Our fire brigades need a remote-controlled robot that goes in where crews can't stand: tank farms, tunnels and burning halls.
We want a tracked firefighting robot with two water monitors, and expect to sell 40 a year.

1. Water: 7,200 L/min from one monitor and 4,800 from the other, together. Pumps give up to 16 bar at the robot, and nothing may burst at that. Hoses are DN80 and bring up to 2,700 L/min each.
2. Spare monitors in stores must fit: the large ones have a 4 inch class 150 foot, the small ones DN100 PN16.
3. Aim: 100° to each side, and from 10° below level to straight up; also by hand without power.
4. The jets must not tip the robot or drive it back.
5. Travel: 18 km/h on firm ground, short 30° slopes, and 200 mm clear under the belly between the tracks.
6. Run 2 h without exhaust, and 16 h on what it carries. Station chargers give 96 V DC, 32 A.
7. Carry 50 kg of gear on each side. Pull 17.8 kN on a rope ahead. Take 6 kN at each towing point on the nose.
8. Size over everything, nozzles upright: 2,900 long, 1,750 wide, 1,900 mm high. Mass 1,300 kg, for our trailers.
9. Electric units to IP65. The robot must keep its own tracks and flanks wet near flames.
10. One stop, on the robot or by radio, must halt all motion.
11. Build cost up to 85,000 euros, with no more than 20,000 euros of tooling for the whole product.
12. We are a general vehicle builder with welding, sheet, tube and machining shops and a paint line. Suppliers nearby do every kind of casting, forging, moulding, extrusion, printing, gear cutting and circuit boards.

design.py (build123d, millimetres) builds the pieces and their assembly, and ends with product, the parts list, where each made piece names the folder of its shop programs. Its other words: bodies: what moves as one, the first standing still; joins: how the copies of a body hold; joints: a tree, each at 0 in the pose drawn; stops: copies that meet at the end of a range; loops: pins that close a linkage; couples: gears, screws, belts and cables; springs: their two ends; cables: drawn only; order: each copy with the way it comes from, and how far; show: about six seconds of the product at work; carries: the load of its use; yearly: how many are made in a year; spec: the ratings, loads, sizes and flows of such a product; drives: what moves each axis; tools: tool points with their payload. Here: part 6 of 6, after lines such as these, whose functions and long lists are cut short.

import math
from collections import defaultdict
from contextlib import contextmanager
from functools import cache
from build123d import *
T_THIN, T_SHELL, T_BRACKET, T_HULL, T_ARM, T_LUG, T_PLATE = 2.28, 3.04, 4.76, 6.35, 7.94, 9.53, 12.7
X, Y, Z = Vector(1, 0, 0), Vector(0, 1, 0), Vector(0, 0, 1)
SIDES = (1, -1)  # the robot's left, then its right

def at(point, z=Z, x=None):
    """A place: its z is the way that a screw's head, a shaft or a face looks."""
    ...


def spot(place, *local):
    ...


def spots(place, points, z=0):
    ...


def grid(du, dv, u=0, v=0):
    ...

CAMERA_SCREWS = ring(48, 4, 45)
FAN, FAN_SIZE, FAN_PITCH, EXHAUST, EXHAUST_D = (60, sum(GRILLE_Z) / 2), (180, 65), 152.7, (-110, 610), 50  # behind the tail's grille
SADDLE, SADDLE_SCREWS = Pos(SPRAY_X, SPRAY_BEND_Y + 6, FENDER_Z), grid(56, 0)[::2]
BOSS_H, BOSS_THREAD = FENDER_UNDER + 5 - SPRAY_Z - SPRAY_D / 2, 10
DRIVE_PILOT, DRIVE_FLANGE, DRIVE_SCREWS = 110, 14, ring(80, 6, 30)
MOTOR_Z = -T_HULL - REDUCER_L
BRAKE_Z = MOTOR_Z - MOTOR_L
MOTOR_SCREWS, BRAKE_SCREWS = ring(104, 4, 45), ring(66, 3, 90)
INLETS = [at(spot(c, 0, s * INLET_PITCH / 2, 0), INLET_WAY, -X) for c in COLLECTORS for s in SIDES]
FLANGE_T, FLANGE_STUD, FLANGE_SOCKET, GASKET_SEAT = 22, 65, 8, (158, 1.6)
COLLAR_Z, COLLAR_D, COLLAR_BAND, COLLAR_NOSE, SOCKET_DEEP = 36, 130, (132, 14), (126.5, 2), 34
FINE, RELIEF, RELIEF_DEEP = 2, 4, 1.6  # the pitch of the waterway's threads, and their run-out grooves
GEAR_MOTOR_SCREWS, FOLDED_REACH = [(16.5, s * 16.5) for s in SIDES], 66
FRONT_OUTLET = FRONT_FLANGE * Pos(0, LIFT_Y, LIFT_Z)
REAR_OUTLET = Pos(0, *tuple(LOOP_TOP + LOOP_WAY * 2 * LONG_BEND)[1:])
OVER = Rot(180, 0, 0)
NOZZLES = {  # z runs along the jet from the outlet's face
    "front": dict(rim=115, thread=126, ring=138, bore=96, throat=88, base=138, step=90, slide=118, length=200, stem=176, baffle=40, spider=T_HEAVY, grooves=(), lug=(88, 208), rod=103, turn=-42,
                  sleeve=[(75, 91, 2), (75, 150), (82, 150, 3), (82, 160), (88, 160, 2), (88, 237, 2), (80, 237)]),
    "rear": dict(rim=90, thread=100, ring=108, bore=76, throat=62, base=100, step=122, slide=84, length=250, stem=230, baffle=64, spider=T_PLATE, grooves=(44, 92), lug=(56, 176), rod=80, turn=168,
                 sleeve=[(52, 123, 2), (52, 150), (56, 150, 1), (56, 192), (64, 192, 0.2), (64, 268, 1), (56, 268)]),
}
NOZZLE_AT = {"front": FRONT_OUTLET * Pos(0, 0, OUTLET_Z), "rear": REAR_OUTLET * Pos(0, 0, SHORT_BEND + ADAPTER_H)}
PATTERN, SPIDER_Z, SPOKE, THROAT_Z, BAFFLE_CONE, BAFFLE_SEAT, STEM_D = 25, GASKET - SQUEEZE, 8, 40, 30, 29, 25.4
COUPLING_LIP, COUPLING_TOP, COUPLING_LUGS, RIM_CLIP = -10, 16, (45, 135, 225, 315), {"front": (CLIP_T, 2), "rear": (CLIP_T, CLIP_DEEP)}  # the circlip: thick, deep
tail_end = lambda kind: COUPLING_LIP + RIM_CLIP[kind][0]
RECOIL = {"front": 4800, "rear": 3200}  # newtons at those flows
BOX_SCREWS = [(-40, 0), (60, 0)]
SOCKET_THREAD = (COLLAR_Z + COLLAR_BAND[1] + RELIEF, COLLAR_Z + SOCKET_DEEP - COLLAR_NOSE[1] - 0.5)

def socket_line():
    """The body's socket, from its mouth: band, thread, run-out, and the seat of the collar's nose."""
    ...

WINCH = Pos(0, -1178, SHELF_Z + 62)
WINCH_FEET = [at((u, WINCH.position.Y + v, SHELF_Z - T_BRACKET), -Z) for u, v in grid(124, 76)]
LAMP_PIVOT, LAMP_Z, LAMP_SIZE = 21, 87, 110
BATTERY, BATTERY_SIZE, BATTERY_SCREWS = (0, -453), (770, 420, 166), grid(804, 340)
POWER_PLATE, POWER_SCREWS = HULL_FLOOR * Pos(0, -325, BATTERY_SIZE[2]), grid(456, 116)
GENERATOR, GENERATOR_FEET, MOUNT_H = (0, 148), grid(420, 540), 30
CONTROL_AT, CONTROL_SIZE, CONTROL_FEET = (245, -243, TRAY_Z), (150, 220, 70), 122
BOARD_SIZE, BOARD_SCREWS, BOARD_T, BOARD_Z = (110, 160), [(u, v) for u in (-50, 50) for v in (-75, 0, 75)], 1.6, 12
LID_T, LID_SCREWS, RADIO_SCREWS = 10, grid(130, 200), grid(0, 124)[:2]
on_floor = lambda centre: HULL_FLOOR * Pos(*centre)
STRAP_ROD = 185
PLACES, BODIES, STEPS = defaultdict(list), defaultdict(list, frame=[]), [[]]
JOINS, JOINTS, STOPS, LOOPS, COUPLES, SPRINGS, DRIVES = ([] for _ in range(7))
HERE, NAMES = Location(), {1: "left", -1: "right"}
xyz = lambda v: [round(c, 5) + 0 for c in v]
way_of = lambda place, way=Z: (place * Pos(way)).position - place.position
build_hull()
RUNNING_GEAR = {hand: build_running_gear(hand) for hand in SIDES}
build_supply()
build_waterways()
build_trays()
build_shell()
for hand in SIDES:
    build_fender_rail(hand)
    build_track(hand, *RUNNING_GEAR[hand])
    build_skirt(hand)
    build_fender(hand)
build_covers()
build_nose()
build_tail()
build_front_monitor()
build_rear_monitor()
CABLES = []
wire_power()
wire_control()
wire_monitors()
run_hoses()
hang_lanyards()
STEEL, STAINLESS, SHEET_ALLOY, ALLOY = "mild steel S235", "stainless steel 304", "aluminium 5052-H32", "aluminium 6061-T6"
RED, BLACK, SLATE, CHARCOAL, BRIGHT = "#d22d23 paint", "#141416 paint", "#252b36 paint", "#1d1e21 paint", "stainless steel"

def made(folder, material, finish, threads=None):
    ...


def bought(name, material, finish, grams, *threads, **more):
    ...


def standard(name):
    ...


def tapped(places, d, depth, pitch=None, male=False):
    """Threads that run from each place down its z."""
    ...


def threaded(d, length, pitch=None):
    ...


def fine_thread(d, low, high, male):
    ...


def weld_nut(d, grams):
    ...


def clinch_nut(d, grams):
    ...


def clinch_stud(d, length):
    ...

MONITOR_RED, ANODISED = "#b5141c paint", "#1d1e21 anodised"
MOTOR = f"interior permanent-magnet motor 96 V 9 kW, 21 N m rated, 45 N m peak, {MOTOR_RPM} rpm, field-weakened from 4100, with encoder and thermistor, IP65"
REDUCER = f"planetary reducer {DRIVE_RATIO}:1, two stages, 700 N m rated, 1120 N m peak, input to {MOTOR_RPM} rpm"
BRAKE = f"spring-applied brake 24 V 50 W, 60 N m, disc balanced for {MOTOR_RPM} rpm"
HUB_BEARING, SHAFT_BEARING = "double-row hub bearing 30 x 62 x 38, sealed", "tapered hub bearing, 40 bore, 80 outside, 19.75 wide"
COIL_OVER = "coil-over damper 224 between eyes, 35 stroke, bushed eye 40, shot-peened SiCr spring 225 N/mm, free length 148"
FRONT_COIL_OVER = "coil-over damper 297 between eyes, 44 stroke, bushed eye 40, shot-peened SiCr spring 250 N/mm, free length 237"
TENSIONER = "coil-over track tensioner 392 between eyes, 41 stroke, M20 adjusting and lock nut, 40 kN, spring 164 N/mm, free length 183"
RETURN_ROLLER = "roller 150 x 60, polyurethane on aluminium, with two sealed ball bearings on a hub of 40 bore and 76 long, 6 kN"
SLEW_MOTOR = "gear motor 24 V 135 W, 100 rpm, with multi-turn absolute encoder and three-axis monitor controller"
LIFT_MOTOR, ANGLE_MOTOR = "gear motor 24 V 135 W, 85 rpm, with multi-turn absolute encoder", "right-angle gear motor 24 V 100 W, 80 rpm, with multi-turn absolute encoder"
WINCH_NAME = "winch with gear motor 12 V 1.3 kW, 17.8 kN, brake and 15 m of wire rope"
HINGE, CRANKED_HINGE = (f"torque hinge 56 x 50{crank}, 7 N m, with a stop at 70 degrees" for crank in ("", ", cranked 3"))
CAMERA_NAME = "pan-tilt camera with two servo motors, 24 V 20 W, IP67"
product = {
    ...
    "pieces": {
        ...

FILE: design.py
        "Control panel": made("control_panel", STEEL, BLACK),
        "Tail grille": made("tail_grille", STEEL, BLACK),
        "Hood cheek left": made("hood_cheek_left", "acrylic", "clear"),
        "Hood cheek right": made("hood_cheek_right", "acrylic", "clear"),
        "Hood strip": made("hood_strip", SHEET_ALLOY, BLACK),
        "Hood roof": made("hood_roof", "acrylic", "clear"),
        "Hood back": made("hood_back", STEEL, BLACK),
        "Chin cover": made("chin_cover", STEEL, BLACK),
        "Tow base": made("tow_base", STEEL, RED),
        "Tow lug": made("tow_lug", STEEL, RED),
        "Tow pin": made("tow_pin", STEEL, "silver paint"),
        "Lashing base": made("lashing_base", STEEL, BLACK),
        "Lashing lug": made("lashing_lug", STEEL, BLACK),
        "Fender left": made("fender_left", STEEL, RED),
        "Fender right": made("fender_right", STEEL, RED),
        "Fender arm": made("fender_arm", STAINLESS, BRIGHT),
        "Spray pipe": made("spray_pipe", STAINLESS, BRIGHT),
        "Threaded boss": made("threaded_boss", STAINLESS, BRIGHT),
        "Basket": made("basket", STEEL, RED),
        "Cradle": made("cradle", STEEL, BLACK),
        "Pod back": made("pod_back", STEEL, SLATE),
        "Pod cheek left": made("pod_cheek_left", STEEL, SLATE),
        "Pod cheek right": made("pod_cheek_right", STEEL, SLATE),
        "Pod front": made("pod_front", STEEL, SLATE),
        "Post sleeve": made("post_sleeve", ALLOY, ANODISED),
        "Roller sleeve": made("roller_sleeve", ALLOY, ANODISED),
        "Swing arm": made("swing_arm", "ductile iron", BLACK),
        "Road wheel": made("road_wheel", "aluminium A356", BLACK),
        "Axle": made("axle", "steel C45", "blackened steel"),
        "Clevis pin": made("clevis_pin", "alloy steel 42CrMo4", "zinc steel"),
        "Outer frame left": made("outer_frame_left", SHEET_ALLOY, BLACK),

        "Outer frame right": made("outer_frame_right", SHEET_ALLOY, BLACK),
        "Skirt": made("skirt", SHEET_ALLOY, RED),
        "Long flash": made("long_flash", SHEET_ALLOY, BLACK),
        "Short flash": made("short_flash", SHEET_ALLOY, BLACK),
        "Drive housing": made("drive_housing", "aluminium 7075-T6", "aluminium"),
        "Drive shaft": made("drive_shaft", "alloy steel 42CrMo4", "steel"),
        "Sprocket": made("sprocket", "ductile iron", BLACK),
        "Side main": made("side_main", STAINLESS, BRIGHT),
        "Cross nipple": made("cross_nipple", STAINLESS, BRIGHT),
        "Front riser": made("front_riser", STAINLESS, BRIGHT),
        "Rear main": made("rear_main", STAINLESS, BRIGHT),
        "Rear riser": made("rear_riser", STAINLESS, BRIGHT),
        "Loop nipple": made("loop_nipple", STAINLESS, BRIGHT),
        "Collector back": made("collector_back", STAINLESS, BRIGHT),
        "Collector wall": made("collector_wall", STAINLESS, BRIGHT),
        "Collector face": made("collector_face", STAINLESS, BRIGHT),
        "Pipe hanger": made("pipe_hanger", STAINLESS, BRIGHT),
        "Front bridge": made("front_bridge", STAINLESS, BRIGHT),
        "Rear bridge": made("rear_bridge", STAINLESS, BRIGHT),
        "Front deck flange": made("front_deck_flange", STAINLESS, BRIGHT),
        "Rear deck flange": made("rear_deck_flange", STAINLESS, BRIGHT),
        "Slew base": made("slew_base", ALLOY, MONITOR_RED),
        "Front spigot": made("front_spigot", ALLOY, "#b5141c anodised", fine_thread(COLLAR_D, *SOCKET_THREAD, True)),
        "Trunnion": made("trunnion", ALLOY, ANODISED),
        "Monitor body": made("monitor_body", "aluminium A356", MONITOR_RED, fine_thread(COLLAR_D, socket_line()[2][1], socket_line()[3][1], False)),
        "Monitor outlet": made("monitor_outlet", "aluminium A356", MONITOR_RED),
        "Front bearing cap": made("front_bearing_cap", ALLOY, MONITOR_RED),
        "Rear bearing cap": made("rear_bearing_cap", ALLOY, "aluminium"),
        "Front gear case": made("front_gear_case", ALLOY, MONITOR_RED),
        "Rear gear case": made("rear_gear_case", ALLOY, "aluminium"),
        "Worm": made("worm", "stainless steel 420", BRIGHT),
        "Worm bush": made("worm_bush", "phosphor bronze", "bronze"),
        "Worm cap": made("worm_cap", ALLOY, ANODISED),
        "Drive cover": made("drive_cover", "PA12", "black plastic"),
        "Monitor flange": made("monitor_flange", STAINLESS, BRIGHT),
        "Monitor neck": made("monitor_neck", STAINLESS, BRIGHT),
        "Neck gusset": made("neck_gusset", STAINLESS, BRIGHT),
        "Rear spigot": made("rear_spigot", STAINLESS, BRIGHT),
        "Swivel housing": made("swivel_housing", STAINLESS, BRIGHT),
        "Controller bracket": made("controller_bracket", STAINLESS, BRIGHT),
        "Shaft steady": made("shaft_steady", STAINLESS, BRIGHT),
        "Nozzle adapter": made("nozzle_adapter", STAINLESS, BRIGHT),
        "Front coupling ring": made("front_coupling_ring", ALLOY, ANODISED, fine_thread(NOZZLES["front"]["thread"], COUPLING_LIP + RELIEF, COUPLING_TOP, False)),
        "Rear coupling ring": made("rear_coupling_ring", ALLOY, ANODISED, fine_thread(NOZZLES["rear"]["thread"], COUPLING_LIP + RELIEF, COUPLING_TOP, False)),
        "Front nozzle barrel": made("front_nozzle_barrel", ALLOY, ANODISED, fine_thread(NOZZLES["front"]["thread"], tail_end("front"), COUPLING_TOP + 1 - RELIEF, True)),
        "Rear nozzle barrel": made("rear_nozzle_barrel", ALLOY, ANODISED, fine_thread(NOZZLES["rear"]["thread"], tail_end("rear"), COUPLING_TOP + 1 - RELIEF, True)),
        "Front nozzle spider": made("front_nozzle_spider", STAINLESS, BRIGHT),
        "Rear nozzle spider": made("rear_nozzle_spider", STAINLESS, BRIGHT),
        "Front nozzle stem": made("front_nozzle_stem", ALLOY, ANODISED),
        "Rear nozzle stem": made("rear_nozzle_stem", ALLOY, ANODISED),
        "Front nozzle baffle": made("front_nozzle_baffle", ALLOY, ANODISED),
        "Rear nozzle baffle": made("rear_nozzle_baffle", ALLOY, ANODISED),
        "Front pattern sleeve": made("front_pattern_sleeve", ALLOY, ANODISED),
        "Rear pattern sleeve": made("rear_pattern_sleeve", ALLOY, ANODISED),
        "Nozzle bumper": made("nozzle_bumper", "PA12", "black plastic"),
        "Winch mount": made("winch_mount", STEEL, BLACK),
        "Fairlead plate": made("fairlead_plate", STEEL, BLACK),
        "Power plate": made("power_plate", SHEET_ALLOY, "aluminium"),
        "Battery strap": made("battery_strap", STEEL, BLACK),
        "Tank hood": made("tank_hood", STAINLESS, BRIGHT),
        "Tank tray": made("tank_tray", STAINLESS, BRIGHT),
        "Filler neck": made("filler_neck", STAINLESS, BRIGHT),
        "Nose gusset": made("nose_gusset", STEEL, BLACK),
        "Bridge rib": made("bridge_rib", STAINLESS, BRIGHT),
        "Bridge floor": made("bridge_floor", STAINLESS, BRIGHT),
        "Bridge diaphragm": made("bridge_diaphragm", STAINLESS, BRIGHT),
        "Collector ear": made("collector_ear", STAINLESS, BRIGHT),
        "End washer": made("end_washer", "structural steel S355", "zinc steel"),
        "Controller board": made("controller_board", "FR4", "green"),
        "Box bracket": made("box_bracket", STAINLESS, BRIGHT),
        "Battery shelf": made("battery_shelf", STAINLESS, BRIGHT),
        "Valve boss": made("valve_boss", STAINLESS, BRIGHT),
        "Track": bought("endless rubber track 280 wide, steel cord, 40 drive horns at 110", "rubber", "black rubber", 72000),
        "Motor stator": bought(MOTOR, "aluminium", "dark grey paint", 19000, tapped([at((u, v, BRAKE_Z), -Z) for u, v in BRAKE_SCREWS], 8, 14)),
        "Motor rotor": bought(MOTOR, "steel", "steel", 9000),
        "Reducer case": bought(REDUCER, "cast iron", "dark grey paint", 14000, tapped(spots(HERE, DRIVE_SCREWS, -T_HULL), 10, 18), tapped([at((u, v, MOTOR_Z), -Z) for u, v in MOTOR_SCREWS], 10, 18)),
        "Reducer carrier": bought(REDUCER, "steel", "steel", 9000),
        "Reducer sun": bought(REDUCER, "steel", "steel", 400),
        "Brake magnet": bought(BRAKE, "steel", "zinc steel", 5000),
        "Brake disc": bought(BRAKE, "steel", "steel", 500),
        "Taper cup": bought(SHAFT_BEARING, "bearing steel 100Cr6", "steel", 140),
        "Taper cone": bought(SHAFT_BEARING, "bearing steel 100Cr6", "steel", 280),
        "Shaft seal": bought("cassette dirt seal, 40 shaft, 62 bore, 7 wide", "rubber NBR", "black rubber", 20),
        "Reducer key": bought("parallel key DIN6885 A 10 x 8 x 50, steel C45", "steel C45", "steel", 30.05),
        "Sprocket key": bought("parallel key DIN6885 A 10 x 8 x 70, steel C45", "steel C45", "steel", 43),
        "Bearing shim": bought("shim ring DIN 988 63 x 80 x 0.5", "steel", "steel", 7),
        "Arm bush": bought("wrapped composite bush 40 x 44 x 40", "steel", "bronze", 80),
        "Ear bush": bought("wrapped composite bush 12 x 14 x 20", "steel", "bronze", 6),
        "Wheel bearing outer ring": bought(HUB_BEARING, "bearing steel 100Cr6", "steel", 270),
        "Wheel bearing inner ring": bought(HUB_BEARING, "bearing steel 100Cr6", "steel", 200),
        "Bore circlip": bought("bore circlip DIN 472 62 x 2, groove 65 x 2.15", "spring steel", "blackened steel", 11, flexible=True),
        "Damper body": bought(COIL_OVER, "steel", BLACK, 600),
        "Damper rod": bought(COIL_OVER, "steel", "chrome", 400),
        "Damper spring": bought(COIL_OVER, "spring steel", RED, 820),
        "Front damper body": bought(FRONT_COIL_OVER, "steel", BLACK, 1200),
        "Front damper rod": bought(FRONT_COIL_OVER, "steel", "chrome", 750),
        "Front damper spring": bought(FRONT_COIL_OVER, "spring steel", RED, 2650),
        "Tensioner body": bought(TENSIONER, "steel", "zinc steel", 820),
        "Tensioner rod": bought(TENSIONER, "steel", "zinc steel", 990),
        "Tensioner spring": bought(TENSIONER, "spring steel", BLACK, 1150),
        "Return roller": bought(RETURN_ROLLER, "aluminium", "black plastic", 1600),
        "Roller hub": bought(RETURN_ROLLER, "steel", "zinc steel", 450),
        "E-clip": {"bought": "DIN6799 9"},
        "Tee": bought("butt-weld tee DN100, wall 3", STAINLESS, BRIGHT, 2200),
        "Main bend": bought("butt-weld elbow DN100 long radius, wall 3", STAINLESS, BRIGHT, 2000),
        "Short bend": bought("butt-weld elbow DN80 short radius, wall 3", STAINLESS, BRIGHT, 780),
        "Long bend": bought("butt-weld elbow DN80 long radius, wall 3", STAINLESS, BRIGHT, 1170),
        "Return bend": bought("butt-weld return bend DN80 long radius, wall 3, with an 18 drain hole", STAINLESS, BRIGHT, 2340),
        "Hose inlet": bought("fire hose inlet DN80 with check valve, square flange, 16 bar", "aluminium", "aluminium", 3400),
        "Inlet O-ring": {"bought": "ORING 96x3.5", "material": "rubber EPDM"},
        "Front swivel O-ring": {"bought": "ORING 94.5x3.5", "material": "rubber EPDM"},
        "Rear swivel O-ring": {"bought": "ORING 84.5x3.5", "material": "rubber EPDM"},
        "Front cap O-ring": {"bought": "ORING 115x2.5", "material": "rubber NBR"},
        "Rear cap O-ring": {"bought": "ORING 105x2.5", "material": "rubber NBR"},
        "Front sleeve O-ring": {"bought": "ORING 112.5x3.5", "material": "rubber EPDM"},
        "Rear sleeve O-ring": {"bought": "ORING 78.5x3.5", "material": "rubber EPDM"},
        "Front flange gasket": bought("flange gasket DN100, EPDM 2 thick", "rubber EPDM", "black rubber", 25),
        "Rear flange gasket": bought("flange gasket DN80, EPDM 2 thick", "rubber EPDM", "black rubber", 30),
        "Socket gasket": bought("flat sealing ring 88 x 104 x 3, EPDM", "rubber EPDM", "black rubber", 9),
        "Front nozzle gasket": bought("coupling gasket 96 x 114 x 3, EPDM", "rubber EPDM", "black rubber", 11),
        "Rear nozzle gasket": bought("coupling gasket 76 x 89 x 3, EPDM", "rubber EPDM", "black rubber", 7),
        "Spray nozzle": bought("spray nozzle M10x1, full cone, 3 l/min at 10 bar", STAINLESS, BRIGHT, 35, threaded(10, BOSS_THREAD, 1)),
        "Nose nozzle": bought("bulkhead spray nozzle M16x1.5, 6 l/min at 10 bar", STAINLESS, BRIGHT, 130, threaded(16, 14, 1.5)),
        "Lance": bought("spray lance M18x1.5, 130 long, 12 l/min at 10 bar", STAINLESS, BRIGHT, 430, threaded(18, 12, 1.5)),
        "Hose fitting": bought("hose tail M18x1.5 for 10 mm hose", STAINLESS, BRIGHT, 55, threaded(18, 12, 1.5)),
        "Pipe saddle": bought("pipe saddle for 21.3, two M5 threads 56 apart", "aluminium", "aluminium", 20, tapped(spots(HERE, SADDLE_SCREWS, -T_SHELL), 5, 8)),
        "Spray valve": bought("solenoid valve 24 V 8 W with strainer and four hose outlets, M18x1.5, bore 12, 16 bar, IP65", "brass", "brass", 760, threaded(18, 12, 1.5)),
        "Drain valve": bought("automatic drain valve M18x1.5, shuts at 0.4 bar, 16 bar, with hose tail", "brass", "brass", 100, threaded(18, 12, 1.5)),
        "Screw plug": bought("screw plug DIN 910 M18x1.5, stainless", STAINLESS, BRIGHT, 52, threaded(18, 12, 1.5)),
        "Front race outer ring": bought("slim crossed-roller bearing 100 x 125 x 13, sealed, 40 kN static", "bearing steel 100Cr6", "steel", 220),
        "Front race inner ring": bought("slim crossed-roller bearing 100 x 125 x 13, sealed, 40 kN static", "bearing steel 100Cr6", "steel", 200),
        "Rear race outer ring": bought("slim crossed-roller bearing 90 x 115 x 13, sealed, 36 kN static", "bearing steel 100Cr6", "steel", 198),
        "Rear race inner ring": bought("slim crossed-roller bearing 90 x 115 x 13, sealed, 36 kN static", "bearing steel 100Cr6", "steel", 180),
        "Front circlip": bought("spiral circlip for a 100 shaft, 3 thick, groove 96.5 x 3.15, stainless", "stainless spring steel 301", "steel", 38, flexible=True),
        "Rear circlip": bought("spiral circlip for a 90 shaft, 3 thick, groove 86.5 x 3.15, stainless", "stainless spring steel 301", "steel", 34, flexible=True),
        "Coupling circlip": bought("spiral circlip for a 115 shaft, 3 thick, groove 111 x 3.15, stainless", "stainless spring steel 301", "steel", 46, flexible=True),
        "Front worm wheel": bought("throated worm wheel CuSn12, module 2.5, 50 teeth, for a single-start worm of 30, bore 100 H7 with two keyways", "phosphor bronze", "bronze", 1425),
        "Rear worm wheel": bought("throated worm wheel CuSn12, module 2.5, 46 teeth, for a single-start worm of 30, bore 90 H7 with two keyways", "phosphor bronze", "bronze", 1295),
        "Swivel key": bought("parallel key DIN6885 A 8 x 7 x 40, stainless", STAINLESS, BRIGHT, 17),
        "Guide strip": bought("guide strip 5.6 x 1.5, filled PTFE, cut for a 100 bore", "PTFE", "white plastic", 6, flexible=True),
        "Dowel": standard("ISO2338 6x16"),
        "Front slew motor": bought(SLEW_MOTOR, "aluminium", CHARCOAL, 3600),
        "Front slew motor output": bought(SLEW_MOTOR, "steel", "steel", 90),
        "Front elevation motor": bought(LIFT_MOTOR, "aluminium", CHARCOAL, 1700, tapped([at((-FOLDED_REACH, 0, 65), -X)], 6, 12)),
        "Front elevation motor output": bought(LIFT_MOTOR, "steel", "steel", 90),
        "Rear slew motor": bought(ANGLE_MOTOR + ", short shaft", "aluminium", CHARCOAL, 1900),
        "Rear slew motor output": bought(ANGLE_MOTOR + ", short shaft", "steel", "blackened steel", 340),
        "Rear elevation motor": bought(ANGLE_MOTOR + ", long shaft", "aluminium", CHARCOAL, 1900),
        "Rear elevation motor output": bought(ANGLE_MOTOR + ", long shaft", "steel", "blackened steel", 480),
        "Front actuator": bought("nozzle actuator 24 V 20 W, 25 stroke, for a 138 barrel", "aluminium", CHARCOAL, 900),
        "Front actuator rod": bought("nozzle actuator 24 V 20 W, 25 stroke, for a 138 barrel", "aluminium", CHARCOAL, 140),
        "Rear actuator": bought("nozzle actuator 24 V 20 W, 25 stroke, for a 100 barrel", "aluminium", CHARCOAL, 850),
        "Rear actuator rod": bought("nozzle actuator 24 V 20 W, 25 stroke, for a 100 barrel", "aluminium", CHARCOAL, 130),
        "Handwheel": bought("disc handwheel 100, flatted bore 14", "bakelite", "black plastic", 170, tapped([at((13, 0, -11), X)], 6, 7.4)),
        "Override hexagon": bought("drive hub with hexagon 19, flatted bore 14", "steel", "zinc steel", 80, tapped([at((13, 0, -11), X)], 6, 7.4)),
        "Lead clip": bought("cushioned P-clip for a 9 lead", STAINLESS, BRIGHT, 6),
        "Steady bush": bought("sintered bronze bush 14 x 20 x 12", "phosphor bronze", "bronze", 15),
        "Grease nipple": bought("grease nipple DIN 71412 M6x1", "steel", "zinc steel", 3, threaded(6, 6)),
        "Pressure gauge": bought("pressure gauge 25 bar, back entry M12x1.5, with 4-20 mA sender", STAINLESS, BRIGHT, 190, threaded(12, 11, 1.5)),
        "Monitor controller": bought("monitor controller 24 V, three axes, CAN, IP66", "aluminium", CHARCOAL, 2100, tapped(spots(HERE, BOX_SCREWS), 6, 12)),
        "Hinge leaf": bought(HINGE, "zinc", CHARCOAL, 50),
        "Hinge flap": bought(HINGE, "zinc", CHARCOAL, 40),
        "Cranked hinge leaf": bought(CRANKED_HINGE, "zinc", CHARCOAL, 70),
        "Cranked hinge flap": bought(CRANKED_HINGE, "zinc", CHARCOAL, 40),
        "Pod hinge leaf": bought("heavy stop hinge 56 x 50, opens 70 degrees", STAINLESS, BRIGHT, 55),
        "Pod hinge flap": bought("heavy stop hinge 56 x 50, opens 70 degrees", STAINLESS, BRIGHT, 60),
        "Handle": bought("bridge handle, 112 between holes", "PA6-GF30", "black plastic", 50),
        "Latch base": bought("over-centre latch 32 wide", STAINLESS, BRIGHT, 30),
        "Latch lever": bought("over-centre latch 32 wide", STAINLESS, BRIGHT, 60),
        "Latch keeper": bought("corner keeper with slotted holes, for a latch 32 wide", STAINLESS, BRIGHT, 35),
        "Winch case": bought(WINCH_NAME, "aluminium", CHARCOAL, 7600, tapped([WINCH.inverse() * f * Pos(0, 0, -T_BRACKET) for f in WINCH_FEET], 8, 16)),
        "Winch drum": bought(WINCH_NAME, "steel", "zinc steel", 3400),
        "Fairlead": bought("roller fairlead, 144 between holes", "steel", "zinc steel", 1900, tapped([at((s * 72, 0, 0), -Z) for s in SIDES], 8, 12)),
        "Camera base": bought(CAMERA_NAME, "aluminium", CHARCOAL, 900, tapped([at((u, v, 0), -Z) for u, v in CAMERA_SCREWS], 6, 12)),
        "Camera yoke": bought(CAMERA_NAME, "aluminium", CHARCOAL, 1700),
        "Camera head": bought(CAMERA_NAME, "aluminium", CHARCOAL, 500),
        "Tail camera": bought("reversing camera with range sensor, 24 V 3 W, IP67", "aluminium", CHARCOAL, 520),
        "Lamp bracket": bought("tilting bracket for a work light", STAINLESS, BRIGHT, 70, tapped([at((-21, 0, LAMP_PIVOT), X)], 8, 6)),
        "Lamp housing": bought("work light 24 V 48 W, 16 LEDs, IP67", "aluminium", CHARCOAL, 520),
        "Lamp reflector": bought("work light 24 V 48 W, 16 LEDs, IP67", "PC", "chrome", 40),
        "Red flasher housing": bought("LED flasher 24 V 6 W, red", "ABS", "black plastic", 120),
        "Red flasher lens": bought("LED flasher 24 V 6 W, red", "PC", "red plastic", 15),
        "Blue flasher housing": bought("LED flasher 24 V 6 W, blue", "ABS", "black plastic", 120),
        "Blue flasher lens": bought("LED flasher 24 V 6 W, blue", "PC", "blue plastic", 15),
        "Stop button": bought("emergency stop button 22 mm, two break contacts, 24 V 10 A", "PA6", "red plastic", 60, threaded(22, 16, 1.5)),
        "Start button": bought("push button 22 mm, one make contact, 24 V 6 A", "PA6", "green plastic", 40, threaded(22, 16, 1.5)),
        "Key switch": bought("key switch 22 mm, two poles, 24 V 10 A", "PA6", "red plastic", 70, threaded(22, 16, 1.5)),
        "Aerial": bought("flat aerial for control and video links, 22 mm mount", "ABS", "black plastic", 80, threaded(22, 16, 1.5)),
        "Display": bought("status display 24 V 1 W, CAN, snap-in", "ABS", "black plastic", 90),
        "Fuel gauge": bought("fuel gauge 24 V, 52 bezel", "ABS", "chrome", 110, threaded(42, 28, 1.5)),
        "Charging socket": bought("charging socket 96 V 32 A with cap, IP67", "PA6", "black plastic", 140),
        "Gland M12": bought("cable gland M12x1.5, long thread", "PA6", "black plastic", 5, threaded(12, 13, 1.5)),
        "Gland M16": bought("cable gland M16x1.5, long thread", "PA6", "black plastic", 8, threaded(16, 13, 1.5)),
        "Gland M20": bought("cable gland M20x1.5, long thread", "PA6", "black plastic", 12, threaded(20, 13, 1.5)),
        "Panel nut M12": bought("thin panel nut M12x1.5, hexagon 15, 2.8 thick, brass", "brass", "brass", 2, tapped([OVER], 12, 2.8, 1.5)),
        "Panel nut M16": bought("thin panel nut M16x1.5, hexagon 19, 2.8 thick, brass", "brass", "brass", 3, tapped([OVER], 16, 2.8, 1.5)),
        "Panel nut M20": bought("thin panel nut M20x1.5, hexagon 24, 3 thick, brass", "brass", "brass", 5, tapped([OVER], 20, 3, 1.5)),
        "Panel nut M22": bought("thin panel nut M22x1.5, hexagon 27, 3 thick, brass", "brass", "brass", 6, tapped([OVER], 22, 3, 1.5)),
        "Panel nut M42": bought("panel nut M42x1.5, hexagon 50", "PA6", "black plastic", 6, tapped([OVER], 42, 6, 1.5)),
        "Traction battery": bought("lithium iron phosphate battery 96 V 11 kWh with protection board, thermistors, service plug and covered terminals, IP67", "steel", "dark blue paint", 112000, tapped([on_floor(BATTERY).inverse() * s for s in spots(POWER_PLATE, POWER_SCREWS)], 6, 12)),
        "Contactor": bought("contactor 120 V 400 A with precharge, coil 24 V 2 W, sealed, with terminal cover", "PA6", "black plastic", 450),
        "Monitor relay": bought("power relay 24 V 50 A, coil 24 V 2 W, sealed, with terminal cover", "PA6", "black plastic", 120),
        "Fuse block": bought("fuse block 150 V with isolator and cover, three ways: fuses 300 A, 80 A and 15 A, IP65", "PA6", "white plastic", 620),
        "Converter": bought("DC converter 96 V to 24 V 1000 W, with enable input and a 14 V 30 A charging output, IP67", "aluminium", "aluminium", 1700),
        "Distribution box": bought("distribution box 24 V 30 A, sixteen fused and keyed M12 sockets, one pair on a circuit of its own, IP67", "PA6", "black plastic", 330),
        "Winch relay": bought("reversing contactor 12 V 350 A, coils 24 V 8 W, IP67", "PA6", "black plastic", 650),
        "Inverter": bought("motor inverter 96 V 250 A with field weakening, CAN, encoder and thermistor inputs, IP65", "aluminium", "aluminium", 3400),
        "Generator set": bought("diesel generator set 96 V 6 kW, air-cooled, encapsulated, with air outlet 170, electric start with a 24 V start relay", "aluminium", "grey paint", 100000),
        "Rubber mount": bought("rubber mount 50 x 30, two M8 sockets", "steel", "black rubber", 130, tapped([OVER, Pos(0, 0, MOUNT_H)], 8, 13)),
        "Starter battery": bought("high-rate lead-acid battery 12 V 35 Ah, 450 A cranking, sealed, with a 350 A terminal fuse and boots", "PP", "black plastic", 11000),
        "Strap rod": standard(f"ROD M6x{STRAP_ROD}"),
        "Filler cap": bought("push-in fuel cap for a 47.6 bore, NBR, sealed, with a tail for the vent hose", "rubber NBR", "black rubber", 110),
        "Fuel sender": bought("fuel pick-up with level sender, M10x1", STAINLESS, BRIGHT, 120, threaded(10, BOSS_THREAD, 1)),
        "Control box": bought("die-cast enclosure 220 x 150 x 70 with feet and five M20 entries, IP66", "aluminium", "light grey paint", 1250, tapped(spots(HERE, LID_SCREWS, CONTROL_SIZE[2]), 5, 12), tapped(spots(HERE, BOARD_SCREWS, BOARD_Z), 3, 7)),
        "Control lid": bought("die-cast lid 220 x 150 with its gasket moulded in, IP66", "aluminium", "light grey paint", 680, tapped(spots(HERE, RADIO_SCREWS, LID_T), 5, 8)),
        "Radio": bought("radio receiver and video link 24 V 8 W, CAN, with stop relay, IP67", "aluminium", CHARCOAL, 380),
        "Fan": bought("duct fan 24 V 100 W with run input, 180 x 65, spigot 170, 650 m3/h, for air to 110 C, IP68", "aluminium", "black paint", 1300, tapped([at((u, v, 0), -Z) for u, v in grid(FAN_PITCH, FAN_PITCH)], 5, 14)),
        "Air duct": bought("hot-air hose 170, silicone on glass cloth, 250 C", "silicone", "black rubber", 600, flexible=True),
        "Hose clip": bought("hose clip DIN 3017 160-180, band 12", STAINLESS, BRIGHT, 45),
        "Nut M4": standard("ISO4032 M4"),
        "Large washer M6": bought("large or penny washer ISO7093 M6, 18 x 1.6, zinc steel", "steel", "blackened steel", 3),
        "Lock washer M12": bought("wedge-lock washer pair M12, 19.5 x 2", "steel", "zinc steel", 2),
        "Washer M16": standard("ISO7089 M16"),
        "Slotted shim": bought("slotted shim pack 32 x 32, slot 13, 1.5 thick, peeled to fit", STAINLESS, BRIGHT, 9),
        "Nut M16": standard("ISO4032 M16"),
        "Flange stud": standard(f"ROD M16x{FLANGE_STUD}"),
        "Clinch nut M5": standard("CLINCH M5"),
        "Clinch nut M6": standard("CLINCH M6"),
        "Lock nut M6": standard("ISO7040 M6"),
        "Lock nut M8": standard("ISO7040 M8"),
        "Clinch nut M8": clinch_nut(8, 4),
        "Clinch nut M10": clinch_nut(10, 10),
        "Weld nut M8": weld_nut(8, 6),
        "Weld nut M12": weld_nut(12, 14),
        "Clinch stud M6 20 long": clinch_stud(6, 20),
        "Clinch stud M8 18 long": clinch_stud(8, 18),
        "Clinch stud M8 22 long": clinch_stud(8, 22),
        "Button screw M4x8": standard("ISO7380 M4x8"),
        "Button screw M4x12": standard("ISO7380 M4x12"),
        "Button screw M5x6": standard("ISO7380 M5x6"),
        "Button screw M5x8": standard("ISO7380 M5x8"),
        "Button screw M5x10": standard("ISO7380 M5x10"),
        "Button screw M5x12": standard("ISO7380 M5x12"),
        "Button screw M6x10": standard("ISO7380 M6x10"),
        "Button screw M6x20": standard("ISO7380 M6x20"),
        "Button screw M8x16": standard("ISO7380 M8x16"),
        "Button screw M8x20": standard("ISO7380 M8x20"),
        "Button screw M8x25": standard("ISO7380 M8x25"),
        "Cap screw M3x6": standard("ISO4762 M3x6"),
        "Cap screw M4x16": standard("ISO4762 M4x16"),
        "Cap screw M5x12": standard("ISO4762 M5x12"),
        "Cap screw M5x16": standard("ISO4762 M5x16"),
        "Cap screw M5x20": standard("ISO4762 M5x20"),
        "Cap screw M5x50": standard("ISO4762 M5x50"),
        "Cap screw M6x12": standard("ISO4762 M6x12"),
        "Cap screw M6x16": standard("ISO4762 M6x16"),
        "Cap screw M6x20": standard("ISO4762 M6x20"),
        "Cap screw M6x35": standard("ISO4762 M6x35"),
        "Cap screw M6x60": standard("ISO4762 M6x60"),
        "Cap screw M6x65": standard("ISO4762 M6x65"),
        "Cap screw M8x16": standard("ISO4762 M8x16"),
        "Cap screw M8x25": standard("ISO4762 M8x25"),
        "Cap screw M8x55": standard("ISO4762 M8x55"),
        "Cap screw M8x60": standard("ISO4762 M8x60"),
        "Cap screw M10x16": standard("ISO4762 M10x16"),
        "Cap screw M10x25": standard("ISO4762 M10x25"),
        "Cap screw M10x30": standard("ISO4762 M10x30"),
        "Cap screw M10x35": standard("ISO4762 M10x35"),
        "Cap screw M10x45": standard("ISO4762 M10x45"),
        "Countersunk screw M8x30": standard("ISO10642 M8x30"),
        "Countersunk screw M12x35": standard("ISO10642 M12x35"),
        "Hexagon bolt M8x12": standard("ISO4017 M8x12"),
        "Hexagon bolt M8x16": standard("ISO4017 M8x16"),
        "Hexagon bolt M8x20": standard("ISO4017 M8x20"),
        "Hexagon bolt M12x25": standard("ISO4017 M12x25"),
        "Hexagon bolt M12x30": standard("ISO4017 M12x30"),
        "Set screw M6x8": standard("ISO4026 M6x8"),
        "Set screw M10x10": standard("ISO4026 M10x10"),
    },
    "bodies": dict(BODIES),
    "joins": JOINS,
    "joints": JOINTS,
    "stops": STOPS,
    "loops": LOOPS,
    "couples": COUPLES,
    "springs": SPRINGS,
    "drives": DRIVES,
    "tools": [{"on": f"{kind.capitalize()} pattern sleeve-1", "at": xyz(spot(NOZZLE_AT[kind], 0, 0, n["length"])), "payload_kg": 5} for kind, n in NOZZLES.items()],  # the water that they hold
    "cables": CABLES,
    "order": STEPS[0],
    "show": [
        {"move": {"left track": 360, "right track": 360, "camera tilt": 90}, "seconds": 1.5},
        {"move": {"front elevation": 65, "rear elevation": 50}, "seconds": 1.5},
        {"light": True, "seconds": 0.3},
        {"move": {"front slew": 40, "rear slew": -35, "camera pan": 30}, "seconds": 1.2},
        {"move": {"front slew": -30, "rear slew": 30, "camera pan": -25, "front pattern": PATTERN, "rear pattern": PATTERN, "winch": 180}, "seconds": 1.5},
    ],
    "carries": [{"on": [f"Basket-{k}"], "newtons": 500} for k in (1, 2)],
    "spec": {
        "grams": 1300000,
        "size": [2500, 1550, 1600],
        "volts": 96,
        "watts": 18000,
        "ip": 65,
        "run_hours": 2,
        "loads": [{"in": "Side main-1", "bar": 16}, {"in": "Rear main-1", "bar": 16}, {"on": "Tow pin-1", "newtons": 6000, "way": [0, -1, 0]}, {"on": "Winch case-1", "newtons": 17800, "way": [0, -1, 0]},
                  *[{"on": f"{kind.capitalize()} nozzle barrel-1", "newtons": push, "way": xyz(-way_of(NOZZLE_AT[kind]))} for kind, push in RECOIL.items()],
                  *[{"on": copy, "newtons": RECOIL[kind], "way": way, "at": xyz(pivot.position)} for kind, copy, pivot in (("front", "Monitor outlet-1", FRONT_OUTLET), ("rear", "Short bend-2", REAR_OUTLET))
                    for way in ([0, 1, 0], [1, 0, 0])]],  # the jets upright, level ahead and level abeam
        "flows": [{"of": "water", "bar": 14, "in": xyz(spot(inlet, 0, 0, 225)), "out": xyz(spot(NOZZLE_AT[kind], NOZZLES[kind]["throat"] / 2 + 7, 0, NOZZLES[kind]["length"] + 2)), "bore": 9}
                  for kind, inlet in (("front", INLETS[0]), ("rear", INLETS[4]))],
    },
}
